We keep getting asked for an old British four-wheel compartment coach for 45 mm gauge garden railways, and I'd like us to make one. Four doors a side, red to start with and other liveries later, about 5,000 a year in all. The doors can be dummies. People like to put passengers inside, so they must be able to get in, but I don't want screws showing on the body or roof. Wheels and couplers should be replaceable with a screwdriver. It should cost us under £35 to make, tooling aside.

It has to run on 600 mm radius curves. Wheels to the usual standards: 40.0 to 40.5 mm back to back, 41.1 to 41.9 with one flange added, 6.0 to 6.9 wide, flanges 1.5 to 3.0 deep. Some customers have 24 V on the rails, so it mustn't short them. It must couple to the hook-and-loop stock they already own: loops 36 mm wide, front bar 10 mm deep with its underside 24 mm above the rail. A push should couple it and one finger should part it, with less than 1 N. I'd also like it to uncouple on the flat ramps some people have between the rails. Allow for a 20 N pull in a long train.

Small engines will haul these, so keep it under 0.75 kg, and it should roll by itself down a 1 in 30 slope. It gets left out in damp and in summer sun, where plastic can reach 60 °C. Our carton is 500 x 120 x 180 mm inside.

## Design

**What the track and the train ask**

The 600 mm curve and the existing couplers shape everything below the floor. The couplers, and all that carries their pull, must hold 20 N. The slope of 1 in 30 allows a rolling drag of 3.3 %. The carton and the 0.75 kg limit set the bulk.

The body is 338 mm long and 100 wide, with the axles 171 mm apart. With couplers there is room in the carton for a body of about 416 mm. In proportion, its loops would then stand 15 mm off the track's centre line in the tightest curve, against 11 here.

**Getting round a 600 mm curve**

The simplest layout has fixed axles and couplers on the body. Each wheelset then meets the curve at asin(85.5/600) = 8.2°. The loop, 201.5 mm from the coach's middle, swings (201.5² − 85.5²)/1200 = 28 mm off the centre line. A loop is only 18 mm wide each side of its middle, so it could miss a short wagon.

So each axle gets its own swivelling truck, which also carries the coupler. The loop is 116 mm beyond the axle, and its offset falls to 116²/1200 = 11 mm. A peg in a curved slot stops each truck at 12°.

Each truck turns on a post under the floor, in a sleeve 18.5 mm long with 0.2 mm play, so it tilts by no more than about 0.6°. The post stands 6 mm inboard of the axle, so a screwdriver reaches its screw past the axle. The screw's washer seats on the post, 0.4 mm clear of the sleeve, and cannot clamp the truck.

A truck with one axle has little to keep it straight when pushed. An acetal leaf, 146 x 6 x 1.5 mm, lies on edge in a fork of each truck. It centres both, and when one turns it urges the other the opposite way, into the curve. With both at 12° its 111 mm free length bends through 24°, a strain of 0.75 x 0.42/111 = 0.3 %.

**Wheels that roll freely and do not short the rails**

A one-piece metal wheel on a steel axle would join the rails electrically, and its spokes would need casting or milling 20,000 times a year. Instead a brass tyre, turned from tube and nickel plated, takes a moulded PA6 centre with ten spokes. The PA6 insulates each tyre from the axle. The centre is 0.1 mm oversize and is pressed in from the back up to a lip.

The axle is turned from free-cutting steel and nickel plated. Its shoulders set 40.2 mm back to back.

Ball bearings would roll well, but four per coach would add cost. The journals run in plain bores in the ABS axle guards. Bearing drag is friction times journal over tread diameter: 0.3 x 2.3/44 = 1.6 % dry. Journals as thick as the 5 mm axle would give 3.4 %, too much for the slope.

The tyres put about 90 g low down. A steel ballast plate of 200 x 60 x 2 mm would add 188 g and take the coach to 0.81 kg, so there is none.

**A coupler that latches by itself**

The loop is PA6, the hook acetal: two plastics that slide well on each other. The hook clips onto a round bar in the loop's shank. Its barb catches the other vehicle's loop 5 mm below this pivot, so a pull draws the hook shut. Each hook lies 1.4 mm off centre, and two 2.4 mm hooks pass with 0.4 mm between them.

At 20 N the loop's underside holds the hook's arm down with 20 x 5/31 = 3.2 N. Where the 2.4 x 3.3 mm arm begins, bending is 20 x 6.65 − 3.2 x 8.5 = 106 N mm. With the direct pull that makes 27 MPa, under half of acetal's yield at room temperature.

The barb clears the other loop at 21° of dip. A stop ends the travel at 25°, with the barb 3 mm clear. Sideways the hook needs atan(116/600) = 10.9° in the curve and has 12°.

A steel coil would need separate seats and could rust. A flat zigzag spring in acetal has its tang and fork moulded on. The price is a light force that may relax.

The loops stand 15 mm ahead of the buffers and take the push. In the tightest curve, the inner buffers of two such coaches stay more than 10 mm apart.

**Body, roof and underframe**

Flat sides and ends would need simpler moulds, but leave four corner joints to cement and paint. One ABS body, about 2 mm thick, with four dummy doors moulded into each side, needs four slides for its panelling and saves that work on every coach. Paint gives the liveries from one mould. The underframe is a separate black ABS moulding, so no colour line has to be masked.

The body's core leaves through the top, so the roof is separate. Four screws from below run up hollow pillars into it, and nothing shows outside. Ribs under the roof locate it and keep the side walls from being squeezed in.

Body and underframe may warm unequally. Over the 157 mm from middle to end screws, a 20 °C difference is about 0.3 mm; slotted end holes take it.

Glazing is two clear polystyrene strips, each with twelve panes that plug into the windows. Vents, buffers, dummy draw hooks, rails and handles are small ABS mouldings, cemented on.

**Bought parts and assembly**

Bought parts are 20 thread-forming screws of 2.9 x 9.5 mm, two of 2.9 x 13, and two M3 penny washers.

1. Cement buffers and draw hooks into the underframe, and glazing, rails and handles into the body. Screw body to underframe.
2. Cement the vents into the roof and screw it on from below.
3. Press the centres into the tyres, and the wheels onto the axles up to the shoulders.
4. Screw a loop to each truck frame. On one truck, plug in the spring and clip on the hook; the second spring and hook go loose into the carton.
5. Oil the bores, place each wheelset between two guards, and screw these to the truck.
6. Hang one truck, slide in the centring leaf, and hang the other.

**Check against the brief**

- Carton: met, 421 x 107 x 159.5 mm over couplers, eaves and vents, or 439 mm long with the second hook fitted, against 500 x 120 x 180.
- Mass: met, 624 g of 750.
- Wheels: met, 40.2 mm back to back (40.0 to 40.5), 41.8 with one flange (41.1 to 41.9), 6.4 wide (6.0 to 6.9), flanges 2.5 deep (1.5 to 3.0). Gauge every wheelset after pressing.
- 600 mm curve: met. Trucks need 8.2° and hooks 10.9°; both have 12°.
- Live rails: met, through the PA6 centres.
- Coupler height and loop: met, 24 mm to the underside, 10 deep, 36 wide. Play at the pivot can shift the height by about 1.3 mm.
- Pull of 20 N: strength met by calculation at room temperature, with 27 MPa in the hook's arm (acetal yields at about 65), 26 in the loop's front bar (damp PA6, about 40) and 12 at the root of the pivot post (ABS, about 40). At 60 °C it is not shown: yield and creep must be worked out from the grades' hot data, and the arm and bar thickened if they fall short. Missed on the 600 mm curve, where a pull above about 9 N would tip the coach inward. To stand 20 N there it would have to weigh 624 x 20/9 = 1,390 g, far over the limit. Question to the buyer, to be answered before release: may long trains be kept to curves of at least 1.6 m radius, where the coach would tip only at about 9 x 1.6/0.6 = 24 N?
- Coupling by a push, parting under 1 N: to be tested, but parting with one finger is missed where two hooks meet. I estimate 0.2 N at the nose; a thin or relaxed spring gives less. With a hook at each end, two such coaches would always latch twice, and both hooks would have to be pressed at once. So each coach has one fitted hook, and coaches must stand the same way round: two plain loops do not couple, and where two hooks meet, both still latch and one finger is not enough. The second hook and its spring, which only a fitted hook keeps in, lie loose in the carton for owners who turn a coach round. The buyer must say whether customers can be told to keep all hooked ends facing one way; if not, the coupler must be redrawn.
- Flat ramps: missed. The paddle on the hook's tail needs a ramp about 18.5 mm above the rail, but the nose has then dipped to about 3 mm. The ramp needs a groove along its middle. For flat ones the hook must be redrawn before release, with a lower barb that parts with less dip and a tail that reaches customers' ramps. It must be tried on uneven track, where it may let go. The model does not have this change yet: it still shows the present barb and tail.
- 1 in 30 slope: to be tested. The 1.6 % covers the bearings only.
- Damp and 60 °C: to be tested, above all the acetal spring and the press fits. Sunlight is not covered either: the clear polystyrene and the unpainted ABS, PA6 and acetal need UV-stabilised grades.
- Access and repair: met for the roof and wheels, though the trucks must be swung aside to reach the two end roof screws, and a truck must be unscrewed before its wheels can be changed. To be tested for the couplers, since the hook must come off its bar by hand before the loop can be unscrewed.
- £35: not costed; parts, painting and assembly must be priced first. Plain bearings, turned rings on moulded centres and one body mould for all liveries serve it.

Two more weak spots. In the hand, about 7 N on the nose starts to yield the hook's arm (7 x 41.5 N mm gives 67 MPa); on the track the coach tips first, at about 4 N. The redrawn hook needs a deeper arm, which is not in the model yet. The force to clip a hook on and off, and whether its thin front jaw stands this repeatedly, must be tried on first mouldings.

design.py (build123d, millimetres) builds the pieces and their assembly, and ends with product, the parts list, where each made piece names the folder of its shop programs. Its other words: bodies: what moves as one, the first standing still; joins: how the copies of a body hold; joints: a tree, each at 0 in the pose drawn; stops: copies that meet at the end of a range; rolls: how it runs on the floor; springs: their two ends; order: each copy with the way it comes from, and how far; show: about six seconds of the product at work; along: threaded on before the wire is fixed; yearly: how many are made in a year; spec: the ratings, loads, sizes and flows of such a product; turn: leaves its place by turning. Part 1 of 2:

FILE: design.py
"""Four-wheel compartment coach for 45 mm gauge, on two swivelling single-axle trucks."""
from math import cos, degrees, radians, sin, sqrt, tan

from build123d import *


WALL = 2
DRAFT, PIN_DRAFT = 1, 0.6
SLOPE = tan(radians(DRAFT))
PLAY = 0.2  # between mouldings that move
CEMENT = 0.2  # across a cemented seat
SCREW_D, SCREW_SHORT, SCREW_LONG = 2.9, 9.5, 13  # thread-forming screws
PILOT_D, CLEAR_D, BOSS_D = 2.2, 3.2, 6
WASHER_D, WASHER_T = 9, 0.8  # ISO 7093 M3

# Wheelset for 45 mm gauge: G1MRA standard back-to-back, NMRA wheel width and deep flange
BACK_TO_BACK, TYRE_W, TREAD_D, CONE = 40.2, 6.4, 44, 3
FLANGE_D, FLANGE_T, FLANGE_ANGLE, ROOT_R, EDGE = 49, 1.6, 20, 0.5, 0.3
RIM_D, RIM_BORE, RIM_Z = 38, 34.5, TYRE_W / 2
RIM_TIGHT, RIM_SEAT, LIP_D, LIP_Z = 0.1, 3, 40, 1.3  # the centre is pressed into the tyre from the back, up to its lip
RECESS_D = LIP_D + 2 * PLAY
SPOKES, SPOKE_W, SPOKE_T, HUB_D, HUB_W = 10, 2.6, 4, 9.5, 7.4
AXLE_D, SEAT_D, BEARING_D, AXLE_L, TIGHT = 5, 3.2, 2.5, 70, 0.01  # the journals are oiled at assembly
SHOULDER_Y, END_PLAY = BACK_TO_BACK / 2, 0.7  # the axle's ends bear on the bottoms of the bores
COLLAR_Y = SHOULDER_Y + HUB_W + 0.5
JOURNAL_D = BEARING_D - PLAY
AXLE_X, AXLE_Z = 85.5, FLANGE_D / 2

# Body, from its underside
BODY_Z, BODY_L, BODY_W, CORNER_R = 51.5, 338, 100, 2
WAIST, TUMBLEHOME = 29, 2
END_WALL = 2.6
CROWN, ROOF_R, ROOF_T, ROOF_L, ROOF_W = 99, 120, 1.8, 353, 107
ARCH_Z, ARCH_R = CROWN - ROOF_R, ROOF_R - ROOF_T
DOOR_PITCH, DOOR_W, DOOR_TOP, SILL_Z, SEAM_W, SEAM_DEPTH = 84, 28, 83, 4, 0.9, 0.5
DOORS = [(i - 1.5) * DOOR_PITCH for i in range(4)]
PIERS = [(i - 1) * DOOR_PITCH for i in range(3)]
WINDOW_Z, WINDOW_H, WINDOW_W, WINDOW_X, WINDOW_R = 56.5, 31, 14.5, 25, 2.5
DROPLIGHT_W, DROPLIGHT_H, SURROUND = 15.5, 27, 2
PANEL_DEPTH, PANEL_BEVEL, BAND_H, WAIST_BAND_Z, TOP_BAND_Z = 0.5, 30, 6, 35, 78
PIER_BAND_L, DOOR_BAND_L, END_BAND_L, END_BAND_X = 49, 19.5, 22, 154.5
PIER_PANEL_W, END_PANEL_W, END_PANEL_X, LOWER_PANEL_L, LOWER_PANEL_R = 11.5, 3.5, 163, 328, 4.5
LOUVRE_L, LOUVRE_PITCH, LOUVRE_OUT, HINGE_D, HINGE_L, SILL_L, SILL_H = 19, 1.5, 0.7, 1.8, 5, 29.5, 1.2
END_FRAME, END_HEADER, END_RIBS, END_RIB_W, END_RIB_PITCH, END_DEPTH = 5, 7.5, 4, 4, 18.5, 0.8
BODY_SCREWS = [(x, way * y) for x, y in ((-157, 34), (0, 22), (157, 34)) for way in (-1, 1)]
PILLARS = [(way * x, way * y, top) for x, y, top in ((150, 0, 88), (0, 34, 83)) for way in (-1, 1)]  # hollow, for the roof's screws
WELL_D, WELL_T = 6.4, 1.6
SPRUE_HOLE, FRAME_SPRUE_Y = 9, 11  # each floor has a hole opposite the other's sprue stub
RAIL_X, RAIL_Z, RAIL_L, RAIL_W, RAIL_H = 15.7, 44, 28, 2, 2.2
HANDLE_X, HANDLE_L, HANDLE_W, HANDLE_H, ROSE_D, ROSE_H = 9, 5.5, 1.8, 1.3, 4.8, 1
DOWEL_D, DOWEL_L, RAIL_SPAN = 1.4, 1.8, 22  # behind the rails and handles
VENT_D, VENT_H, VENT_FLANGE_D, VENT_FLANGE_Z, VENT_FLANGE_T, VENT_HOLE = 9.5, 9, 14.5, 1.2, 1.6, 7
ROOF_PLAY, ROOF_RIB_W, LOCATOR_Z = 0.4, 70, 83.5  # ribs under the roof locate it and hold the walls apart

# Glazing, from the middle of its outer face
GLASS_L, GLASS_H, GLASS_T, PANE_H = 320, 38, 1.5, 1.3
PANE_GAP_X, PANE_GAP_Z = 0.4, 0.15
GLASS_PLACE = Pos(0, WALL - BODY_W / 2, WINDOW_Z) * Rot(90 + DRAFT, 0, 0)

# Underframe, from its top face
FRAME_W, FRAME_H, BEAM_W, BEAM_L, BEAM_WALL = 95, 11.5, 97, 6, 3
FOOTBOARD_L, FOOTBOARD_T, FOOTBOARD_OUT, FOOTBOARD_Z = 324, 1.8, 4.5, -5.5
SOLE_FLANGE_H, SOLE_FLANGE_OUT = 1.5, 0.6
WHEEL_HOLE_L, WHEEL_HOLE_W = 30, 12
RIB_T, RIB_H, FLOOR_RIBS = 1.2, 3, (25, 55, 132)
PIVOT_D, SWING, STOP_R, STOP_D = 7.5, 12, 42, 3.5  # the trucks swivel, for curves of 600 radius
PIVOT_X = -6  # inboard of the axle: the load balances the coupler's weight, and a driver passes the axle
BRACE_L, BRACE_W = 17, 26  # ribs round each pivot post
BUFFER_Y, BUFFER_Z, BUFFER_L, BUFFER_D, BUFFER_HOLE = 32, -5.5, 17.5, 14.5, 5
STOCK_D, STOCK_L, BASE_D, BASE_T, COLLAR_D, NECK_D, BUFFER_HEAD_X = 6.2, 10, 10.5, 1.2, 8, 4.2, 15
DRAW_T, DRAW_R, DRAW_X, DRAW_TANG, DRAW_MOUTH, DRAW_ANGLE = 3.2, 5.5, 7.5, 5, 3.2, 115

# Truck, from the middle of its axle, +x toward the coupler
DECK_Z, DECK_T, ARM_W, ARM_L, WEB_T = 12, 2.5, 16, 79.5, 1.6  # the arm ends short of the end beam
DECK_TOP, FLOOR_Z = DECK_Z + DECK_T, BODY_Z - WALL - AXLE_Z
SLEEVE_D, SLEEVE_Z, THRUST_D = 12, 6.5, 9.5  # a long sleeve keeps the truck level; the floor rests on its narrow end
PIVOT_END = SLEEVE_Z - 2 * PLAY  # the washer seats on the post, clear of the sleeve
CENTRING_L, CENTRING_T, CENTRING_H, CENTRING_Z, TAIL_X = 146, 1.5, 6, 15.5, -30  # the leaf between the trucks, and their slots
GUARD_Y, GUARD_SCREW_X, GUARD_SCREW_Z, BLOCK_L, BLOCK_W = 31, 25.5, 17, 10.5, 6.4
LEDGE_T, LEDGE_OUT = 1.5, 2  # the guards' corners that take the truck's blocks
POST_X, POST_L, POST_W, POST_END, POST_HOLE_D, POST_HOLE_Z, POST_STEP = 64.5, 5.5, 8, -0.7, 2.8, 2.2, 2.5
HORN_X, HORN_KNEE, HORN_BOTTOM, HORN_GAP, KEEPER_H = 8.5, -11, -13.5, 7.5, 2
STRAP_X, STRAP_W, BAR_Z, BAR_TOP = 23, 4.5, 13.5, 20.5
LEAF_R, LEAF_TOP, LEAF_PITCH, LEAF_LENGTHS, EYE_X, BUCKLE_W = 107, 11, 1.2, (48, 42, 36, 30), 25.5, 4
BOX_W, BOX_H, BOX_Z, BOX_OUT, BOX_FLANGE_W = 8, 12, -2.5, 7, 13.5
LID_Z, LID_H, LID_PITCH = -1.8, 9, 4

# Coupler, from the hook's pivot, +x outward: hook-and-loop type for 45 mm gauge
HOOK_X, HOOK_Z = 84, 7  # the pivot lies above the line of pull, which so draws the hook shut
DROP, SIDE_SWING, SIDE_LEAN = 25, 12, 2
LOOP_W, LOOP_FRONT, LOOP_R, LOOP_BOTTOM, LOOP_TOP = 36, 32, 35, -5, DECK_Z - HOOK_Z
LOOP_BACK, LOOP_KNEE, LOOP_LOW = 12.2, 21, -1.2
LOOP_ROOT = 8  # where the back bar meets the shank
SHANK_BACK, SHANK_WALL = -16, 2.5
SHANK_UNDERSIDE = [(SHANK_BACK, 0.5), (-6, 0.5), (1, -3.2), (LOOP_ROOT, -3.8), (LOOP_BACK + WALL, LOOP_BOTTOM)]
MOUNT_X, MOUNT_Z, PEG_X, PEG_Y, PEG_D = -11, 1.5, -7.3, 4.3, 2.4
BAR_D, BAR_NECK, BAR_COLLAR = 3.5, 4.2, 5  # the hook clips onto a bar across the shank
EYE_R, EYE_W, EYE_BACK, EYE_MOUTH, MOUTH_X = 3.8, 3.2, 0.6, 3, 0.2  # the back jaw reaches further over the bar
HOOK_T, NOSE_LEAD, NOSE_LAND = 2.4, 2.5, 0.6
HOOK_Y = HOOK_T / 2 + PLAY  # off centre, so that two hooks pass each other
BARB_X, BARB_TOP, BEAK, HOOK_ARM_H = 40, 9.5, 0.8, 3.3
NOSE, RAMP_ANGLE, RAMP_END, CHIN = (50, -6.5), 16, (41, 9), (41.5, -9.8)
HATCH_L = 2 * EYE_R + 5 * PLAY
STOP_X, STOP_RIB_T = -EYE_BACK - HATCH_L / 2, 3  # a rib of the shank behind the hatch
STOP_ANGLE, STOP_L, STOP_W, HEEL_L = 40, 3.2, 6, 2.7  # the heel meets a slope under that rib, which presses the back jaw onto the bar
PAD, TAIL_LUG = (8.5, -9.5), (-3, -13)
PADDLE, PADDLE_D, PADDLE_W = (-13, -15), 3, 14  # rides on a ramp that has a groove for the noses
NOTCH_X, NOTCH_Z, SPRING_ANGLE = -2, -7.7, 25
SPRING_T, SPRING_WIRE, SPRING_LEGS, SPRING_PITCH, SPRING_SWAY, SPRING_CROWN = 1.6, 1.1, 5, 3.6, 6.5, 0.4
TANG_W, TANG_L, PRONG_L, FORK_GAP = 2.6, 6, 5, HOOK_T + PLAY
SHOULDER_L, PRELOAD, PRELOAD_AT_FORK = 1, 1.2, 0.5  # the spring is so much longer than its place
KNEE_X = POST_X + SHOULDER_L - HOOK_X
SPRING_L = (NOTCH_X - KNEE_X) / cos(radians(SPRING_ANGLE))
SPRING_START = SPRING_L + PRELOAD_AT_FORK - SPRING_LEGS * SPRING_PITCH - SPRING_WIRE / 2
KNEE_Z = NOTCH_Z + SPRING_L * sin(radians(SPRING_ANGLE))

UP = (Align.CENTER, Align.CENTER, Align.MIN)
DOWN = (Align.CENTER, Align.CENTER, Align.MAX)
TURNS = [Rot(0, 0, 0), Rot(0, 0, 180)]


def both(plane):
    """A face of the coach, and the same face on the opposite side or end."""
    return [Plane(turn * plane.location) for turn in TURNS]


def boss(d, height, mode=Mode.ADD):
    """A drafted round boss or core pin; a negative height hangs down."""
    root, tip = d / 2, d / 2 - abs(height) * SLOPE
    if height > 0:
        Cone(root, tip, height, align=UP, mode=mode)
    else:
        Cone(tip, root, -height, align=DOWN, mode=mode)


def core_pin(d, depth):
    """A hole down from the surface, d across at its end and slightly drafted."""
    Cone(d / 2, d / 2 + depth * tan(radians(PIN_DRAFT)), depth, align=DOWN, mode=Mode.SUBTRACT)


def arch(y, radius=ARCH_R):
    """Height of the roof's arch at y."""
    return ARCH_Z + sqrt(radius**2 - y**2)


def lean(z):
    """How far the inside of the body's walls has leant out at z."""
    return (z - WINDOW_Z) * SLOPE


def body_section(inset=0, top=0, bottom=0):
    """Across the body: upright sides that curve in below the waist, under the arch."""
    y, radius = BODY_W / 2 - inset, ARCH_R - top
    with BuildSketch(Plane.YZ) as section:
        with BuildLine():
            side = Line((y, arch(y, radius)), (y, WAIST))
            curve = TangentArc(side @ 1, (y - TUMBLEHOME, bottom), tangent=(0, -1))
            Line(curve @ 1, (-y + TUMBLEHOME, bottom))
            mirror([side, curve], Plane.YZ)
            ThreePointArc(side @ 0, (0, arch(0, radius)), (-y, arch(y, radius)))
        make_face()
    return section.sketch


def body_room():
    """The inside of the body, drafted toward the open top."""
    y, x = BODY_W / 2 - WALL, BODY_L / 2 - END_WALL
    with BuildPart() as room:
        with BuildSketch(Plane.YZ):
            with BuildLine():
                side = Line((y + lean(CROWN), CROWN), (y + lean(WAIST), WAIST))
                curve = TangentArc(side @ 1, (y - TUMBLEHOME, WALL), tangent=side % 1)
                Polyline(curve @ 1, (0, WALL), (0, CROWN), side @ 0)
            make_face()
            mirror(about=Plane.YZ)
        extrude(amount=BODY_L / 2, both=True)
        with BuildSketch(Plane.XZ):
            Polygon((-x - lean(0), 0), (x + lean(0), 0), (x + lean(CROWN), CROWN), (-x - lean(CROWN), CROWN), align=None)
        extrude(amount=BODY_W, both=True, mode=Mode.INTERSECT)
        fillet([e for e in room.edges() if e.center().Z < CROWN - 1 and abs(e.center().Z - WAIST) > 1 and abs(e.center().X) + abs(e.center().Y) > 1], WALL / 2)
    return room.part


def windows(dx=0, dz=0):
    """The twelve openings of one side, about their centre line; inset by dx along the coach and by dz upright."""
    with BuildSketch() as openings:
        with Locations([(x, 0) for x in DOORS]):
            RectangleRounded(DROPLIGHT_W - 2 * dx, DROPLIGHT_H - 2 * dz, WINDOW_R - dz)
            with GridLocations(2 * WINDOW_X, 0, 2, 1):
                RectangleRounded(WINDOW_W - 2 * dx, WINDOW_H - 2 * dz, WINDOW_R - dz)
    return openings.sketch


def wells():
    """The bores of the pillars, open below, through which the roof is screwed on."""
    with BuildPart() as bores:
        for x, y, top in PILLARS:
            with Locations((x, y)):
                boss(WELL_D + 2 * (top - WALL) * SLOPE, top - WALL)
    return bores.part


def make_body():
    sides = both(Plane.XZ.offset(BODY_W / 2))
    with BuildPart() as lower_panel:  # sunk evenly into the tumblehome
        with BuildSketch(*sides), Locations((0, WAIST)):
            RectangleRounded(LOWER_PANEL_L, WAIST - SILL_Z + 1, LOWER_PANEL_R, align=(Align.CENTER, Align.MAX))
        extrude(amount=-TUMBLEHOME - PANEL_DEPTH, taper=PANEL_BEVEL)
        extrude(body_section(PANEL_DEPTH), BODY_L / 2, both=True, mode=Mode.SUBTRACT)
    with BuildPart() as lower_seam:  # a V that follows the panel's floor
        with BuildLine(Plane.YZ):
            y = PANEL_DEPTH - BODY_W / 2
            TangentArc((y, WAIST), (y + TUMBLEHOME, 0), tangent=(0, -1))
        with BuildSketch(Plane.XY.offset(WAIST)), Locations((0, y)):
            Polygon((-SEAM_W / 2 - 0.1, -0.2), (SEAM_W / 2 + 0.1, -0.2), (0.15, SEAM_DEPTH), (-0.15, SEAM_DEPTH), align=None)
        sweep()
        split(bisect_by=Plane.XY.offset(SILL_Z))
    with BuildPart() as end_panels:
        extrude(body_section(END_FRAME, END_HEADER, SILL_Z), BODY_L / 2, both=True)
        Box(BODY_L - 2 * END_DEPTH, BODY_W, 2 * CROWN, mode=Mode.SUBTRACT)
        with GridLocations(0, END_RIB_PITCH, 1, END_RIBS):
            Box(BODY_L, END_RIB_W, 2 * CROWN, mode=Mode.SUBTRACT)
    with BuildPart() as body:
        extrude(body_section(), BODY_L / 2, both=True)
        corners = [e for e in body.edges() if abs(e.center().X) > BODY_L / 2 - 1 and abs(e.center().Y) > BODY_W / 4]
        fillet(corners, CORNER_R)
        add([body_room(), lower_panel.part, end_panels.part], mode=Mode.SUBTRACT)
        with Locations(TURNS), Locations([(x, 0) for x in DOORS]), GridLocations(DOOR_W, 0, 2, 1):
            add(lower_seam.part, mode=Mode.SUBTRACT)
        with BuildSketch(*sides):  # sunk panels
            with Locations((0, WAIST_BAND_Z), (0, TOP_BAND_Z)):
                with Locations([(x, 0) for x in PIERS]):
                    SlotOverall(PIER_BAND_L, BAND_H)
                with GridLocations(2 * END_BAND_X, 0, 2, 1):
                    SlotOverall(END_BAND_L, BAND_H)
            with Locations([(x, WAIST_BAND_Z) for x in DOORS]):
                SlotOverall(DOOR_BAND_L, BAND_H)
            with Locations([(x, WINDOW_Z) for x in DOORS]):
                RectangleRounded(DROPLIGHT_W + 2 * SURROUND, WINDOW_H, WINDOW_R + SURROUND)
            with Locations([(x, WINDOW_Z) for x in PIERS]):
                RectangleRounded(PIER_PANEL_W, WINDOW_H, WINDOW_R)
            with Locations((-END_PANEL_X, WINDOW_Z), (END_PANEL_X, WINDOW_Z)):
                SlotOverall(WINDOW_H, END_PANEL_W, rotation=90)
        extrude(amount=-PANEL_DEPTH, taper=PANEL_BEVEL, mode=Mode.SUBTRACT)
        with BuildSketch(*sides), Locations([(x, DOOR_TOP) for x in DOORS]):  # door seams
            Rectangle(DOOR_W + SEAM_W, SEAM_W)
            with GridLocations(DOOR_W, 0, 2, 1):
                Rectangle(SEAM_W, DOOR_TOP - WAIST + 1, align=(Align.CENTER, Align.MAX))
        extrude(amount=-SEAM_DEPTH, taper=PANEL_BEVEL, mode=Mode.SUBTRACT)
        with Locations(*sides), Locations([(x + HANDLE_X, WAIST_BAND_Z, -PANEL_DEPTH) for x in DOORS]):  # roses of the handles
            Cone(ROSE_D / 2, ROSE_D / 2 - 0.3, ROSE_H + PANEL_DEPTH, align=UP)
        with BuildSketch(*sides), Locations((0, WINDOW_Z)):
            add(windows())
        extrude(amount=-2 * WALL, taper=DRAFT, mode=Mode.SUBTRACT)
        with Locations(*sides), Locations([(x, 0, ROSE_H) for x in DOORS]):  # holes for the rails and handles
            with Locations((RAIL_X, RAIL_Z - RAIL_SPAN / 2), (RAIL_X, RAIL_Z + RAIL_SPAN / 2), (HANDLE_X, WAIST_BAND_Z)):
                Hole((DOWEL_D + CEMENT / 2) / 2, 2 * WALL)
        with BuildSketch(*sides), Locations([(x, TOP_BAND_Z) for x in DOORS]):  # louvres
            for step, length in ((1, LOUVRE_L), (3, LOUVRE_L - 1)):
                with GridLocations(0, step * LOUVRE_PITCH, 1, 2):
                    SlotOverall(length, LOUVRE_PITCH - 0.2)
        extrude(amount=LOUVRE_OUT, taper=PANEL_BEVEL)
        with Locations(*sides), Locations([(x - DOOR_W / 2, z) for x in DOORS for z in (WAIST_BAND_Z, TOP_BAND_Z)]):
            Cylinder(HINGE_D / 2, HINGE_L, rotation=(90, 0, 0))
        with Locations(*sides), Locations([(x, SILL_Z, -TUMBLEHOME) for x in DOORS]):  # door sills
            Box(SILL_L, SILL_H, WALL, align=(Align.CENTER, Align.MAX, Align.CENTER))
        with Locations([(x, y, WALL) for x, y in BODY_SCREWS]):
            boss(BOSS_D, SCREW_SHORT - 1)
        with Locations(BODY_SCREWS), Locations(Rot(180, 0, 0)):
            core_pin(PILOT_D, SCREW_SHORT - 0.5)
        for x, y, top in PILLARS:
            with Locations((x, y, WALL)):
                boss(WELL_D + 2 * WELL_T + 2 * (top - 2 * WALL) * SLOPE, top - WALL)
        add(wells(), mode=Mode.SUBTRACT)
        with Locations(PILLARS):
            Hole(CLEAR_D / 2, WALL)
        with GridLocations(0, 2 * FRAME_SPRUE_Y, 1, 2):  # it fits either way round
            Cylinder(SPRUE_HOLE / 2, WALL, align=UP, mode=Mode.SUBTRACT)
    return body.part


def make_glazing():
    with BuildPart() as glazing:
        Box(GLASS_L, GLASS_H, GLASS_T, align=DOWN)
        extrude(windows(PANE_GAP_X, PANE_GAP_Z), PANE_H, taper=2 * DRAFT)
        with BuildSketch(Plane.XY.offset(-GLASS_T)):
            add(windows(PANE_GAP_X + 1.2, PANE_GAP_Z + 1.2))
        extrude(amount=PANE_H, taper=2 * DRAFT, mode=Mode.SUBTRACT)
    return glazing.part


def make_roof():
    """Origin under the crown, at the level of the body's underside."""
    y = BODY_W / 2 - WALL + lean(LOCATOR_Z) - PLAY
    with BuildPart() as roof:
        with BuildSketch(*[Plane(origin=top) for top in PILLARS]):  # bosses, trimmed to the arch
            Circle(BOSS_D / 2 - 0.1)
        extrude(amount=SCREW_LONG, taper=-DRAFT)
        with Locations((0, 0, ARCH_Z)):
            Cylinder(ARCH_R + ROOF_T / 2, ROOF_L, rotation=(0, 90, 0), mode=Mode.INTERSECT)
        with BuildSketch(Plane.YZ):
            with Locations((0, ARCH_Z)):
                Circle(ROOF_R)
                Circle(ARCH_R, mode=Mode.SUBTRACT)
            Rectangle(ROOF_W, 2 * CROWN, align=(Align.CENTER, Align.MIN), mode=Mode.INTERSECT)
        extrude(amount=ROOF_L / 2, both=True)
        with BuildSketch(*both(Plane.YZ.offset(BODY_L / 2 - END_WALL + lean(arch(ROOF_RIB_W / 2) - RIB_H) - ROOF_PLAY))):  # ribs inside the ends
            with Locations((0, ARCH_Z)):
                Circle(ARCH_R + ROOF_T / 2)
                Circle(ARCH_R - RIB_H + 0.3, mode=Mode.SUBTRACT)
            Rectangle(ROOF_RIB_W, 2 * CROWN, align=(Align.CENTER, Align.MIN), mode=Mode.INTERSECT)
        extrude(amount=-RIB_T)
        with BuildSketch(*both(Plane.YZ)):  # ribs inside the sides, with a lead-in
            top = arch(y) + ROOF_T / 2
            Polygon((y - 1.4, LOCATOR_Z), (y - 0.7, LOCATOR_Z), (y, LOCATOR_Z + 2), (y, top), (y - 1.5, top), align=None)
        extrude(amount=GLASS_L / 2, both=True)
        with Locations(PILLARS), Locations(Rot(180, 0, 0)):
            core_pin(PILOT_D, SCREW_SHORT - 1)
        with Locations([(x, 0, CROWN) for x in DOORS]):
            Hole(VENT_HOLE / 2, 2 * ROOF_T)
    return roof.part

def make_vent():
    r, flange, spigot, below, above = VENT_D / 2, VENT_FLANGE_D / 2, (VENT_HOLE - CEMENT) / 2, VENT_FLANGE_Z, VENT_FLANGE_Z + VENT_FLANGE_T
    with BuildPart() as vent:
        with BuildSketch(Plane.XZ) as outline:
            Polygon((spigot, -2.5), (spigot, 0), (r, 0), (r, below), (flange, below), (flange, above), (r, above),
                    (r - VENT_H * SLOPE, VENT_H), (0, VENT_H), (0, VENT_H - WALL), (spigot - 1.2, VENT_H - WALL), (spigot - 1, -2.5), align=None)
            fillet([v for v in outline.vertices() if v.X > spigot and v.Y > above - 0.1 and v.X != r], 0.6)
        revolve(axis=Axis.Z)
    return vent.part

def fitting(length, width, height, dowels, dowel_l):
    """A round-topped bar along x that lies on the body, with dowels behind it."""
    with BuildPart() as bar:
        with BuildSketch():
            SlotOverall(length, width)
        extrude(amount=height)
        fillet(bar.edges().group_by(Axis.Z)[-1], width / 2 - 0.2)
        with Locations([(x, 0) for x in dowels]):
            Cylinder(DOWEL_D / 2, dowel_l, align=DOWN)
    return bar.part


def make_grab_rail():
    return fitting(RAIL_L, RAIL_W, RAIL_H, (-RAIL_SPAN / 2, RAIL_SPAN / 2), DOWEL_L)


def make_door_handle():
    return fitting(HANDLE_L, HANDLE_W, HANDLE_H, (0,), DOWEL_L + 2 * ROSE_H)


def underframe_room():
    """The hollow under the floor."""
    with BuildPart() as room:
        with BuildSketch(Plane.XY.offset(-FRAME_H)):
            RectangleRounded(BODY_L - 2 * BEAM_WALL + 0.4, FRAME_W - 2 * WALL + 0.4, 1.5)
        extrude(amount=FRAME_H - WALL, taper=DRAFT)
        fillet(room.edges().group_by(Axis.Z)[-1], WALL / 4)
    return room.part


def pivot_r(z):
    """Radius of the drafted pivot post, z above the axle."""
    return PIVOT_D / 2 - (FLOOR_Z - z) * tan(radians(PIN_DRAFT))


def make_underframe():
    post_l = FLOOR_Z - PIVOT_END
    solebars, beams = both(Plane.XZ.offset(FRAME_W / 2)), both(Plane.YZ.offset(BODY_L / 2))
    with BuildPart() as frame:
        with BuildSketch(), GridLocations(BODY_L - BEAM_L, 0, 2, 1):  # end beams
            RectangleRounded(BEAM_L, BEAM_W, 0.6)
        extrude(amount=-FRAME_H)
        Box(BODY_L - BEAM_L, FRAME_W, FRAME_H, align=DOWN)
        with Locations((0, 0, -FRAME_H)):  # bottom flange of the solebars
            Box(BODY_L - BEAM_L, FRAME_W + 2 * SOLE_FLANGE_OUT, SOLE_FLANGE_H, align=UP)
        add(underframe_room(), mode=Mode.SUBTRACT)
        with BuildSketch(*solebars), Locations((0, FOOTBOARD_Z)):
            SlotOverall(FOOTBOARD_L, FOOTBOARD_T)
        extrude(amount=FOOTBOARD_OUT, taper=2 * DRAFT)
        with BuildSketch(Plane.XY.offset(-WALL)), Locations([(way * x, 0) for x in FLOOR_RIBS for way in (-1, 1)]):
            Rectangle(RIB_T + 0.1, FRAME_W - WALL)
        extrude(amount=-RIB_H, taper=DRAFT)
        with BuildSketch(*both(Plane.XY.offset(-WALL))):  # braces of the pivot posts
            with Locations((FLOOR_RIBS[1], 0)), GridLocations(0, BRACE_W, 1, 2):
                Rectangle(FLOOR_RIBS[2] - FLOOR_RIBS[1], WEB_T, align=(Align.MIN, Align.CENTER))
            with Locations((AXLE_X + PIVOT_X, 0)), GridLocations(BRACE_L, 0, 2, 1):
                Rectangle(WEB_T, BRACE_W)
        extrude(amount=-RIB_H, taper=DRAFT)
        with GridLocations(2 * (AXLE_X + PIVOT_X), 0, 2, 1):  # pivot posts, cored from above
            with Locations((0, 0, -WALL)):
                Cone(pivot_r(PIVOT_END), pivot_r(FLOOR_Z), post_l, align=DOWN)
            with Locations(Pos(0, 0, -WALL - post_l) * Rot(180, 0, 0)):
                core_pin(PILOT_D, SCREW_SHORT)
            core_pin(PIVOT_D - 2 * WALL - PLAY, post_l - SCREW_SHORT)
        with BuildSketch(*both(Plane(origin=(AXLE_X, 0)))):  # openings over the wheels and stop slots
            with GridLocations(0, BACK_TO_BACK + TYRE_W, 1, 2):
                RectangleRounded(WHEEL_HOLE_L, WHEEL_HOLE_W, 3)
            sweep_angle = SWING - degrees(2 * PLAY / STOP_R)
            with Locations((PIVOT_X, 0)):
                SlotArc(Edge.make_circle(STOP_R, start_angle=-sweep_angle, end_angle=sweep_angle), STOP_D + 4 * PLAY)
        extrude(amount=-WALL, mode=Mode.SUBTRACT)
        with BuildSketch():
            for x, y in BODY_SCREWS:  # slots at the ends allow for unequal shrinkage
                with Locations((x, y)):
                    SlotOverall(CLEAR_D + 1, CLEAR_D) if x else Circle(CLEAR_D / 2)
            with Locations(*[(x, y) for x, y, _ in PILLARS], (0, 0)):  # under the body's pillars and sprue
                Circle(SPRUE_HOLE / 2)
        extrude(amount=-WALL, mode=Mode.SUBTRACT)
        with BuildSketch(*beams), Locations((0, BUFFER_Z)):
            Rectangle(DRAW_T + CEMENT, DRAW_TANG + CEMENT)
            with GridLocations(2 * BUFFER_Y, 0, 2, 1):
                Circle(BUFFER_HOLE / 2)
        extrude(amount=-BEAM_WALL - 0.5, mode=Mode.SUBTRACT)
    return frame.part


def make_buffer():
    """Along +x from the end beam. Its shoulders are slightly coned, for draft."""
    spigot, base, stock, collar, neck, head = (d / 2 for d in (BUFFER_HOLE - CEMENT, BASE_D, STOCK_D, COLLAR_D, NECK_D, BUFFER_D))
    base_x, collar_x, head_x = BASE_T, STOCK_L, BUFFER_HEAD_X
    with BuildPart() as buffer:
        with BuildSketch():
            with BuildLine():
                rim = Polyline((BUFFER_L, 0), (collar_x - 1, 0), (collar_x - 1, 1.1), (-BEAM_WALL, 1.3), (-BEAM_WALL, spigot), (0, spigot), (0, base),
                               (base_x - 0.1, base), (base_x, stock), (collar_x, stock), (collar_x + 0.3, collar), (collar_x + 1.5, collar),
                               (collar_x + 1.8, neck), (head_x - 0.3, neck), (head_x, head), (head_x + 1.2, head))
                TangentArc(rim @ 0, rim @ 1, tangent=(0, 1))
            make_face()
        revolve(axis=Axis.X)
        with BuildSketch(Plane.XY, Plane.XZ):  # four ribs on the stock
            Polygon((1, stock - 0.5), (collar_x + 0.5, stock - 0.5), (collar_x + 0.5, stock + 0.2), (1, base - 0.2), align=None)
            mirror(about=Plane.XZ)
        extrude(amount=0.5, both=True)
    return buffer.part


def make_draw_hook():
    """A dummy, along +x from the end beam; y is up."""
    with BuildPart() as hook:
        with BuildSketch():
            with Locations((DRAW_X, 0)):
                Circle(DRAW_R)
            with Locations((-BEAM_WALL, 0)):
                Rectangle(BEAM_WALL + DRAW_X, DRAW_TANG, align=(Align.MIN, Align.CENTER))
            with Locations(Location((DRAW_X, 0), DRAW_ANGLE)), Locations((DRAW_R / 2, 0)):
                SlotCenterToCenter(DRAW_R, DRAW_MOUTH, mode=Mode.SUBTRACT)
        extrude(amount=DRAW_T / 2, both=True)
        Box(1.2, 8, 6, align=(Align.MIN, Align.CENTER, Align.CENTER))
    return hook.part


def post_holes():
    with BuildSketch(Plane.YZ.offset(POST_X)) as holes:
        with Locations((0, POST_HOLE_Z)):
            Circle(POST_HOLE_D / 2)
        with Locations((HOOK_Y, HOOK_Z + KNEE_Z)):  # slot for the spring's tang, which the hook keeps in
            Rectangle(TANG_W + PLAY, SPRING_T + PLAY)
    return holes.sketch


def make_truck_frame():
    top, mount = Plane.XY.offset(DECK_TOP), (HOOK_X + MOUNT_X, 0)
    rib_h, mount_h = GUARD_SCREW_Z + BLOCK_W / 2 - DECK_TOP, MOUNT_Z + SCREW_LONG + 1 - LOOP_TOP
    rib_span, from_left = ARM_W - WEB_T - 2, (Align.MIN, Align.CENTER)
    with BuildPart() as truck:
        with BuildSketch(Plane.XY.offset(DECK_Z)):
            with Locations((TAIL_X, 0)):
                Rectangle(ARM_L - TAIL_X, ARM_W, align=from_left)
            with GridLocations(2 * GUARD_SCREW_X, 0, 2, 1):
                Rectangle(BLOCK_W, 2 * GUARD_Y + 1)
        extrude(amount=DECK_T)
        with BuildSketch(top):  # ribs along the arm, and across it at the stop peg and the coupler's screw
            with Locations((-GUARD_SCREW_X, 0)), GridLocations(0, rib_span, 1, 2):
                Rectangle(GUARD_SCREW_X + mount[0] + WEB_T / 2, WEB_T, align=from_left)
            with Locations((PIVOT_X + STOP_R, 0), mount):
                Rectangle(WEB_T, rib_span)
        extrude(amount=rib_h, taper=DRAFT)
        with BuildSketch(top), Locations((TAIL_X, 0)):  # fork for the centring leaf
            Rectangle(PIVOT_X - TAIL_X, CENTRING_T + 2 * WEB_T, align=from_left)
        extrude(amount=rib_h, taper=DRAFT)
        with BuildSketch(top), GridLocations(2 * GUARD_SCREW_X, 0, 2, 1):  # cross ribs
            Rectangle(WEB_T, 2 * GUARD_Y - BLOCK_L)
        extrude(amount=rib_h - 1, taper=DRAFT)
        with BuildSketch(top), GridLocations(2 * GUARD_SCREW_X, 2 * GUARD_Y - BLOCK_L + 0.5, 2, 2):  # blocks for the guards
            Rectangle(BLOCK_W, BLOCK_L + 0.5)
        extrude(amount=rib_h, taper=DRAFT)
        with BuildSketch(*both(Plane.XZ.offset(GUARD_Y))):
            Rectangle(4 * GUARD_SCREW_X, 2 * FLOOR_Z)
        extrude(amount=1, mode=Mode.SUBTRACT)
        with Locations(*both(Plane.XZ.offset(GUARD_Y))), Locations((-GUARD_SCREW_X, GUARD_SCREW_Z), (GUARD_SCREW_X, GUARD_SCREW_Z)):
            core_pin(PILOT_D, BLOCK_L - WALL)
        with BuildSketch(Plane.XY.offset(CENTRING_Z)), Locations((TAIL_X - 1, 0)):
            Rectangle(PIVOT_X - SLEEVE_D / 2 - TAIL_X + 1, CENTRING_T + PLAY / 2, align=from_left)
        extrude(amount=CENTRING_H, taper=-PIN_DRAFT, mode=Mode.SUBTRACT)
        with BuildSketch(Plane.XZ), Locations((PIVOT_X, 0)):  # pivot sleeve
            r, shoulder = SLEEVE_D / 2, FLOOR_Z - 1
            Polygon((0, SLEEVE_Z), (r - (DECK_Z - SLEEVE_Z) * SLOPE, SLEEVE_Z), (r, DECK_Z), (r - (shoulder - DECK_Z) * SLOPE, shoulder),
                    (THRUST_D / 2, FLOOR_Z), (0, FLOOR_Z), align=None)
        revolve(axis=Axis((PIVOT_X, 0, 0), (0, 0, 1)))
        with Locations((PIVOT_X, 0, FLOOR_Z)):
            core_pin(2 * pivot_r(SLEEVE_Z) + PLAY, FLOOR_Z - SLEEVE_Z)
        with Locations((PIVOT_X + STOP_R, 0, DECK_TOP)):  # stop peg
            boss(STOP_D + 0.6, FLOOR_Z - DECK_TOP - 0.5)
            Cylinder(STOP_D / 2, FLOOR_Z - DECK_TOP + WALL - 0.4, align=UP)
        with Locations((*mount, DECK_TOP)):
            boss(BOSS_D, mount_h - DECK_T)
        with Locations((*mount, DECK_Z)), Locations(Rot(180, 0, 0)):
            core_pin(PILOT_D, mount_h)
        with Locations((HOOK_X + PEG_X, 0, DECK_TOP)), GridLocations(0, 2 * PEG_Y, 1, 2):
            Hole((PEG_D + PLAY) / 2, DECK_T)
        with BuildSketch(Plane.XY.offset(DECK_Z)), Locations((POST_X - POST_L / 2, 0)):  # hanging post
            Rectangle(POST_L, POST_W)
        extrude(amount=POST_END - DECK_Z, taper=DRAFT)
        with Locations((POST_X, 0, POST_END)):
            Box(POST_STEP, POST_W, POST_STEP, align=UP, mode=Mode.SUBTRACT)
        with BuildSketch(top), Locations((POST_X - POST_L / 2, 0)):
            Rectangle(POST_L - 3, POST_W - 3)
        extrude(amount=HOOK_Z + KNEE_Z + 2.2 - DECK_TOP, taper=DRAFT, mode=Mode.SUBTRACT)
        extrude(post_holes(), -POST_L, mode=Mode.SUBTRACT)
    return truck.part


def make_centring_leaf():
    """Lies on edge in the forks of both trucks. It centres them, and when one swivels it turns the other the opposite way, into the curve."""
    with BuildPart() as leaf:
        with BuildSketch():
            RectangleRounded(CENTRING_L, CENTRING_H, 1)
        extrude(amount=CENTRING_T / 2, both=True)
    return leaf.part


def leaves(width):
    """The four leaves of a dummy spring."""
    with BuildSketch() as spring, Locations((0, LEAF_TOP + LEAF_R)):
        for i, length in enumerate(LEAF_LENGTHS):
            half = degrees(length / 2 / LEAF_R)
            SlotArc(Edge.make_circle(LEAF_R + (i + 0.5) * LEAF_PITCH, start_angle=270 - half, end_angle=270 + half), width)
    return spring.sketch


def make_axle_guard():
    """Origin on the axle, in the inner face; y is up and z outward."""
    bearing, keeper = GUARD_Y - COLLAR_Y - END_PLAY, HORN_BOTTOM - KEEPER_H / 2 + 0.1
    strap = [(STRAP_X, BAR_Z), (STRAP_X - STRAP_W, BAR_Z), (HORN_X - STRAP_W, HORN_KNEE), (HORN_X, HORN_KNEE)]
    with BuildPart() as guard:
        with BuildSketch():  # top bar, and the block over the spring's buckle
            with Locations((0, (BAR_Z + BAR_TOP) / 2)):
                RectangleRounded(2 * GUARD_SCREW_X + 7, BAR_TOP - BAR_Z, 1.5)
            with Locations((0, BAR_Z)):
                Rectangle(9, 8)
        extrude(amount=WALL)
        extrude(leaves(LEAF_PITCH + 0.1), WALL, dir=(0, 0, 1))
        with BuildSketch(Plane.XY.offset(WALL)):
            add(leaves(LEAF_PITCH - 0.2))
        extrude(amount=0.45, taper=PANEL_BEVEL)
        with BuildSketch():  # W-iron
            Polygon(*strap, align=None)
            mirror(about=Plane.YZ)
            with Locations((0, HORN_BOTTOM)):
                Rectangle(2 * HORN_X, LEAF_TOP - 4 * LEAF_PITCH + 0.5 - HORN_BOTTOM, align=(Align.CENTER, Align.MIN))
                Rectangle(HORN_GAP, 2 * (HORN_KNEE - HORN_BOTTOM), mode=Mode.SUBTRACT)
        extrude(amount=WALL + 0.6)
        with BuildSketch():  # keeper bar, spring eyes, flange of the axlebox
            with Locations((0, keeper)):
                SlotOverall(2 * HORN_X + 3.5, KEEPER_H)
            with Locations((-EYE_X, LEAF_TOP), (EYE_X, LEAF_TOP)):
                Circle(1.8)
                Rectangle(3.6, BAR_Z - LEAF_TOP + 0.4, align=(Align.CENTER, Align.MIN))
            with Locations((0, BOX_Z - 1)):
                Rectangle(BOX_FLANGE_W, BOX_H + 3)
        extrude(amount=WALL + 1, taper=DRAFT)
        with BuildSketch(Plane.XY.offset(WALL)):  # buckle, and the bolts beside the axlebox
            with Locations((0, LEAF_TOP - 2 * LEAF_PITCH)):
                Rectangle(BUCKLE_W, 4 * LEAF_PITCH + 0.4)
            with Locations((0, BOX_Z + BOX_H / 2)):
                Rectangle(BUCKLE_W - 0.8, BOX_W)
            with Locations((0, LID_Z)):
                SlotOverall(BOX_W + 4, 2.6)
        extrude(amount=2.2)
        with BuildSketch(Plane.XY.offset(WALL)), Locations((0, BOX_Z)):
            RectangleRounded(BOX_W + 0.4, BOX_H + 0.4, 0.8)
        extrude(amount=BOX_OUT - WALL, taper=2 * DRAFT)
        with BuildSketch(Plane.XY.offset(BOX_OUT)), Locations((0, LID_Z)):  # lid
            RectangleRounded(BOX_W - 1.2, LID_H, 0.8)
        extrude(amount=0.5, taper=PANEL_BEVEL)
        with Locations((0, LID_Z + LID_H / 2 - 1.3, BOX_OUT)), GridLocations(LID_PITCH, 0, 2, 1):  # rivets of the lid
            Cylinder(0.5, 0.8, align=UP)
        with Locations((0, LID_Z - LID_H / 2 - 0.4, BOX_OUT)), GridLocations(LID_PITCH, 0, 2, 1):  # hinges of the lid
            Box(2.6, 1, 0.7, align=UP)
        with Locations([(way * x, y, WALL + 1) for x, y in ((EYE_X, LEAF_TOP), (HORN_X + 0.6, keeper)) for way in (-1, 1)]):
            Cylinder(0.7, 0.5, align=UP)
        with BuildSketch():  # corners that locate the guard under and between the truck's blocks
            with Locations((GUARD_SCREW_X - BLOCK_W / 2 - PLAY / 4, DECK_Z)):
                Polygon((-LEDGE_T, -LEDGE_T), (BLOCK_W / 2 + 1, -LEDGE_T), (BLOCK_W / 2 + 1, 0), (0, 0), (0, BLOCK_W), (-LEDGE_T, BLOCK_W), align=None)
            mirror(about=Plane.YZ)
        extrude(amount=LEDGE_OUT, both=True)
        boss(BEARING_D + 3.5, -bearing)
        with Locations(Pos(0, 0, -bearing) * Rot(180, 0, 0)):
            core_pin(BEARING_D, (AXLE_L + END_PLAY) / 2 - GUARD_Y + bearing)
        with BuildSketch(), Locations((0, BOX_Z - BOX_H / 4)):  # coring of the axlebox
            Rectangle(BOX_W - 3.4, 3.4)
        extrude(amount=BOX_OUT - 1.6, taper=DRAFT, mode=Mode.SUBTRACT)
        with Locations((-GUARD_SCREW_X, GUARD_SCREW_Z), (GUARD_SCREW_X, GUARD_SCREW_Z)):
            Hole(CLEAR_D / 2)
    return guard.part


def tyre_section():
    """Radius and distance from the back of the flange."""
    tread, tip, cone = TREAD_D / 2, FLANGE_D / 2, tan(radians(CONE))
    face, bore, recess = tread - (TYRE_W - FLANGE_T) * cone, RIM_D / 2, RECESS_D / 2
    with BuildSketch() as section:
        Polygon((recess, 0), (tip, 0), (tip, FLANGE_T - (tip - tread) * tan(radians(FLANGE_ANGLE))), (tread, FLANGE_T),
                (face, TYRE_W), (bore, TYRE_W), (bore, LIP_Z), (recess, LIP_Z), align=None)
        chamfer([v for v in section.vertices() if v.Y < EDGE or v.Y > TYRE_W - EDGE or v.X < bore + EDGE], EDGE)
        fillet(section.vertices().sort_by_distance((tread, FLANGE_T))[0], ROOT_R)
        fillet(section.vertices().sort_by_distance((tip, FLANGE_T))[0], EDGE)
    return section.sketch


def make_tyre():
    with BuildPart() as tyre:
        with BuildSketch(Plane.XZ):
            add(tyre_section())
        revolve(axis=Axis.Z)
    return tyre.part


def make_wheel_centre():
    """Origin on the back of the hub."""
    rim, bore, front = (RIM_D + RIM_TIGHT) / 2, RIM_BORE / 2, TYRE_W - EDGE
    with BuildPart() as centre:
        with BuildSketch(Plane.XZ):
            Polygon((bore, EDGE), (LIP_D / 2, EDGE), (LIP_D / 2, LIP_Z), (rim, LIP_Z), (rim, LIP_Z + RIM_SEAT), (rim - 0.15, front), (bore, front), align=None)
        revolve(axis=Axis.Z)
        with Locations((0, 0, RIM_Z)):
            boss(HUB_D, HUB_W - RIM_Z)
            boss(HUB_D, -RIM_Z)
        with BuildSketch([Plane(spoke * Plane.YZ.offset(HUB_D / 2 - 1).location) for spoke in PolarLocations(0, SPOKES)]):
            with Locations((0, RIM_Z)):
                Ellipse(SPOKE_W / 2, SPOKE_T / 2)
        extrude(amount=(RIM_BORE - HUB_D) / 2 + 1.5)
        Hole(SEAT_D / 2)
        chamfer(centre.faces().sort_by(Axis.Z)[0].inner_wires()[0].edges(), 0.2)
    return centre.part


def axle_outline():
    """Radius and distance from the middle, for one half."""
    journal, seat, bar, end = JOURNAL_D / 2, (SEAT_D + TIGHT) / 2, AXLE_D / 2, AXLE_L / 2
    return [(journal - 0.3, end), (journal, end - 0.3), (journal, COLLAR_Y), (seat - 0.2, COLLAR_Y), (seat, COLLAR_Y - 0.5), (seat, SHOULDER_Y), (bar, SHOULDER_Y)]


def make_axle():
    """The wheel seats have a straight knurl that bites into the hubs; they are drawn plain"""
    half = axle_outline()
    with BuildPart() as axle:
        with BuildSketch(Plane.XZ):
            Polygon((0, AXLE_L / 2), *half, *[(r, -z) for r, z in reversed(half)], (0, -AXLE_L / 2), align=None)
        revolve(axis=Axis.Z)
    return axle.part


def loop_plan(inset, back):
    """The D of the loop, seen from above."""
    y, radius = LOOP_W / 2 - inset, LOOP_R - inset
    x = LOOP_FRONT - LOOP_R + sqrt(radius**2 - y**2)
    with BuildSketch(Plane.XY.offset(LOOP_BOTTOM)) as plan:
        with BuildLine():
            Polyline((x, y), (LOOP_BACK + inset, y), (back, ARM_W / 2 - 1), (back, 1 - ARM_W / 2), (LOOP_BACK + inset, -y), (x, -y))
            ThreePointArc((x, -y), (LOOP_FRONT - inset, 0), (x, y))
        make_face()
        fillet([v for v in plan.vertices() if v.X > LOOP_KNEE], 4 - inset)
    return plan.sketch


def shank_room():
    """The channel under the shank, in which the hook swings."""
    with BuildPart() as room:
        with BuildSketch(Plane.XY.offset(LOOP_BOTTOM)), Locations((SHANK_BACK + WALL - 0.4, 0)):
            Rectangle(LOOP_BACK - SHANK_BACK - 2 * WALL + 0.4, ARM_W - 2 * SHANK_WALL + 0.2, align=(Align.MIN, Align.CENTER))
        extrude(amount=LOOP_TOP - LOOP_BOTTOM - WALL, taper=DRAFT)
    return room.part


def hatch():
    """The opening over the bar, round the hook's eye; its back wall takes a knock on the nose."""
    with BuildPart() as opening:
        with BuildSketch(), Locations((-EYE_BACK, 0)):
            Rectangle(HATCH_L, ARM_W - 2 * SHANK_WALL + 0.1)
        extrude(amount=LOOP_TOP, taper=-DRAFT)
    return opening.part


def on_stop(length):
    """A point on the slope that stops the hook's heel, so far down from its front edge."""
    return Vector(STOP_X, 0) + Vector(-length, 0).rotate(Axis.Z, STOP_ANGLE)

def make_coupler_loop():
    height, neck, collar = LOOP_TOP - LOOP_BOTTOM, BAR_NECK / 2, BAR_COLLAR / 2
    with BuildPart() as shank:
        with BuildSketch(Plane.XY.offset(LOOP_BOTTOM)), Locations((SHANK_BACK, 0)):
            Rectangle(LOOP_BACK - SHANK_BACK, ARM_W, align=(Align.MIN, Align.CENTER))
        extrude(amount=height, taper=DRAFT)
    with BuildPart() as loop:
        extrude(loop_plan(0, LOOP_ROOT), height, dir=(0, 0, 1), taper=DRAFT / 2)
        with BuildSketch(Plane.XZ):  # the sides slope down to the back bar
            Polygon((0, LOOP_LOW), (LOOP_BACK, LOOP_LOW), (LOOP_KNEE, LOOP_TOP), (0, LOOP_TOP), align=None)
        extrude(amount=LOOP_W, both=True, mode=Mode.SUBTRACT)
        add(shank.part)
        with BuildSketch(Plane.XZ):  # the underside rises to the shank, so the hook's arm meets only the front bar
            Polygon((SHANK_BACK, LOOP_BOTTOM), *reversed(SHANK_UNDERSIDE), align=None)
        extrude(amount=LOOP_W, both=True, mode=Mode.SUBTRACT)
        extrude(loop_plan(WALL, LOOP_BACK), height, dir=(0, 0, 1), taper=-DRAFT / 2, mode=Mode.SUBTRACT)
        add(shank_room(), mode=Mode.SUBTRACT)
        with BuildSketch(Plane.XY.offset(LOOP_TOP - WALL)), Locations((STOP_X - STOP_RIB_T, 0)):  # rib that stops the hook's heel
            Rectangle(STOP_RIB_T + 2 * PLAY, ARM_W - SHANK_WALL, align=(Align.MIN, Align.CENTER))
        extrude(amount=WALL - LOOP_TOP, taper=DRAFT)
        with BuildSketch(Plane.XZ.offset(-HOOK_Y)):  # its slope
            back, foot = STOP_X - STOP_RIB_T + (LOOP_TOP - WALL) * SLOPE, on_stop(STOP_L)
            Polygon((back, 0), (back - foot.Y * SLOPE, foot.Y), foot, on_stop(0), align=None)
        extrude(amount=STOP_W / 2, both=True)
        with BuildSketch(Plane.XY.offset(LOOP_TOP - WALL)), Locations((MOUNT_X, 0)):  # seat of the screw
            Rectangle(BOSS_D + WALL, BOSS_D)
        extrude(amount=MOUNT_Z + WALL - LOOP_TOP, taper=DRAFT)
        add(hatch(), mode=Mode.SUBTRACT)
        with Locations((MOUNT_X, 0, LOOP_TOP)):
            Hole(CLEAR_D / 2)
        with Locations((PEG_X, 0, LOOP_TOP)), GridLocations(0, 2 * PEG_Y, 1, 2):
            Cylinder(PEG_D / 2, DECK_T - PLAY, align=UP)
        with BuildSketch():  # the bar, with a collar on each side of the hook
            Rectangle(BAR_D / 2, ARM_W - SHANK_WALL, align=(Align.MIN, Align.CENTER))
            with Locations((0, HOOK_Y + neck + SHANK_WALL / 2), (0, HOOK_Y - neck - SHANK_WALL / 2)):
                Trapezoid(SHANK_WALL + 0.6, collar, 80, rotation=-90, align=(Align.CENTER, Align.MIN))
        revolve(axis=Axis.Y)
    return loop.part


def make_coupler_hook():
    middle, under = Plane.XZ.offset(-HOOK_Y), LOOP_BOTTOM - HOOK_ARM_H
    nose, lug, paddle, notch = (Vector(point) for point in (NOSE, TAIL_LUG, PADDLE, (NOTCH_X, NOTCH_Z)))
    heel = [on_stop(length).rotate(Axis.Z, DROP) for length in (HEEL_L, 0)]
    across = Vector(0, (SPRING_T + PLAY) / 2).rotate(Axis.Z, -SPRING_ANGLE)
    with BuildSketch() as eye:  # a bore with a narrower mouth, and a lead-in
        Circle((BAR_D + PLAY) / 2)
        with Locations((MOUTH_X, 0)):
            lip = EYE_MOUTH / 2
            Polygon((lip, 0), (lip, 1.6), (lip + 1, EYE_R), (-lip - 1, EYE_R), (-lip, 1.6), (-lip, 0), align=None)
    with BuildPart() as hook:
        with BuildSketch(middle):
            with BuildLine():
                back = Polyline((BARB_X - 4.5, under), (PAD[0], under), PAD, (0, PAD[1]), lug, lug + (-1.2, 1), paddle + (0.5, -1.2), paddle + (0.5, 1.1),
                                notch - across, notch + across, *heel, (0, 0), (2, -4.2),
                                (4, LOOP_BOTTOM), (BARB_X, LOOP_BOTTOM), (BARB_X, BARB_TOP - 1.5), (BARB_X - BEAK, BARB_TOP - 0.7), (BARB_X - BEAK + 0.2, BARB_TOP))
                ramp = TangentArc(nose, RAMP_END, tangent=Vector(0, 1).rotate(Axis.Z, RAMP_ANGLE))  # it flattens faster than the hook dips
                TangentArc(ramp @ 1, back @ 1, tangent=ramp % 1)
                chin = Line(nose, nose + (-0.5, -1.2))
                ThreePointArc(chin @ 1, CHIN, back @ 0)
            make_face()
        extrude(amount=HOOK_T / 2, both=True)
        with Locations(middle), Locations((-EYE_BACK, 0)):  # a stiff jaw behind takes the pull, a thin one in front springs
            Cylinder(EYE_R, EYE_W)
        for way in (-1, 1):
            with BuildSketch(middle.rotated((0, 0, way * (SIDE_SWING + 1)))):  # flared, so that the hook swings sideways in curves
                add(eye.sketch)
            extrude(amount=EYE_W, both=True, mode=Mode.SUBTRACT)
            with BuildSketch(), Locations((nose.X, HOOK_Y + way * NOSE_LAND / 2)):  # bevel that leads the other coach's hook past
                Polygon((0, 0), (-NOSE_LEAD, way * HOOK_T / 2), (0, way * HOOK_T / 2), align=None)
            extrude(amount=-LOOP_BOTTOM + BARB_TOP, both=True, mode=Mode.SUBTRACT)
        with Locations(middle), Locations(PADDLE):
            boss(PADDLE_D, PADDLE_W / 2)
            boss(PADDLE_D, -PADDLE_W / 2)
    return hook.part


def make_hook_spring():
    """Flat in XY, along +x from the knee of its tang to the root of its fork. At its free length: shoulder and fork together stand PRELOAD into their seats."""
    root = SPRING_L + PRELOAD_AT_FORK
    with BuildPart() as spring:
        with BuildSketch():
            for i in range(SPRING_LEGS):  # each bow is a U with a round end, thickest at its crown
                with Locations(Location((SPRING_START + (i + 0.5) * SPRING_PITCH, 0), 180 * i)):
                    for width, sway, mode in ((SPRING_PITCH + SPRING_WIRE, SPRING_SWAY + SPRING_CROWN, Mode.ADD), (SPRING_PITCH - SPRING_WIRE, SPRING_SWAY, Mode.SUBTRACT)):
                        Rectangle(width, sway, align=(Align.CENTER, Align.MIN), mode=mode)
                        with Locations((0, sway)):
                            Circle(width / 2, mode=mode)
            Rectangle(SPRING_START + SPRING_WIRE / 2, TANG_W + 2, align=(Align.MIN, Align.CENTER))
            with Locations((root - SPRING_WIRE, 0)):
                Rectangle(SPRING_WIRE + PRONG_L, FORK_GAP + 2 * SPRING_WIRE, align=(Align.MIN, Align.CENTER))
            with Locations((root, 0)):
                Rectangle(PRONG_L, FORK_GAP, align=(Align.MIN, Align.CENTER), mode=Mode.SUBTRACT)
        extrude(amount=SPRING_T / 2, both=True)
        with Locations(Rot(0, -SPRING_ANGLE, 0)):  # tang, with a shoulder against the post
            Box(TANG_L, TANG_W, SPRING_T, align=(Align.MAX, Align.CENTER, Align.CENTER))
            Box(SHOULDER_L + PRELOAD - PRELOAD_AT_FORK, TANG_W + 2, SPRING_T, align=(Align.MAX, Align.CENTER, Align.CENTER))
        Cylinder(SPRING_T / 2, TANG_W + 2, rotation=(90, 0, 0))
    return spring.part


def make_screw(length):
    with BuildPart() as screw:
        with BuildSketch(Plane.XZ):
            Polygon((0, -length), (0.3, -length), (SCREW_D / 2, 2.3 - length), (SCREW_D / 2, 0), (2.75, 0), (2.75, 1.4), (1.8, 2.4), (0, 2.4), align=None)
        revolve(axis=Axis.Z)
        with Locations((0, 0, 2.4)), PolarLocations(0, 2, angular_range=180):
            Box(3, 0.7, 1.4, align=DOWN, mode=Mode.SUBTRACT)
    return screw.part


def make_washer():
    with BuildPart() as washer:
        Cylinder(WASHER_D / 2, WASHER_T, align=UP)
        Hole(CLEAR_D / 2)
    return washer.part


ON_FRAME = Pos(0, 0, BODY_Z)
SIDES = [ON_FRAME * side.location for side in both(Plane.XZ.offset(BODY_W / 2))]
BEAMS = [turn * Pos(BODY_L / 2, 0, BODY_Z + BUFFER_Z) for turn in TURNS]
TRUCKS = [turn * Pos(AXLE_X, 0, AXLE_Z) for turn in TURNS]
TRUCK_SIDES = [truck * turn * Plane.XZ.location for truck in TRUCKS for turn in TURNS]
PIVOTS = [truck * Pos(PIVOT_X, 0, PIVOT_END) * Rot(180, 0, 0) for truck in TRUCKS]
CENTRING_PLACE = Pos(0, 0, AXLE_Z + CENTRING_Z + CENTRING_H / 2) * Rot(90, 0, 0)
COUPLERS = [truck * Pos(HOOK_X, 0, HOOK_Z) for truck in TRUCKS]
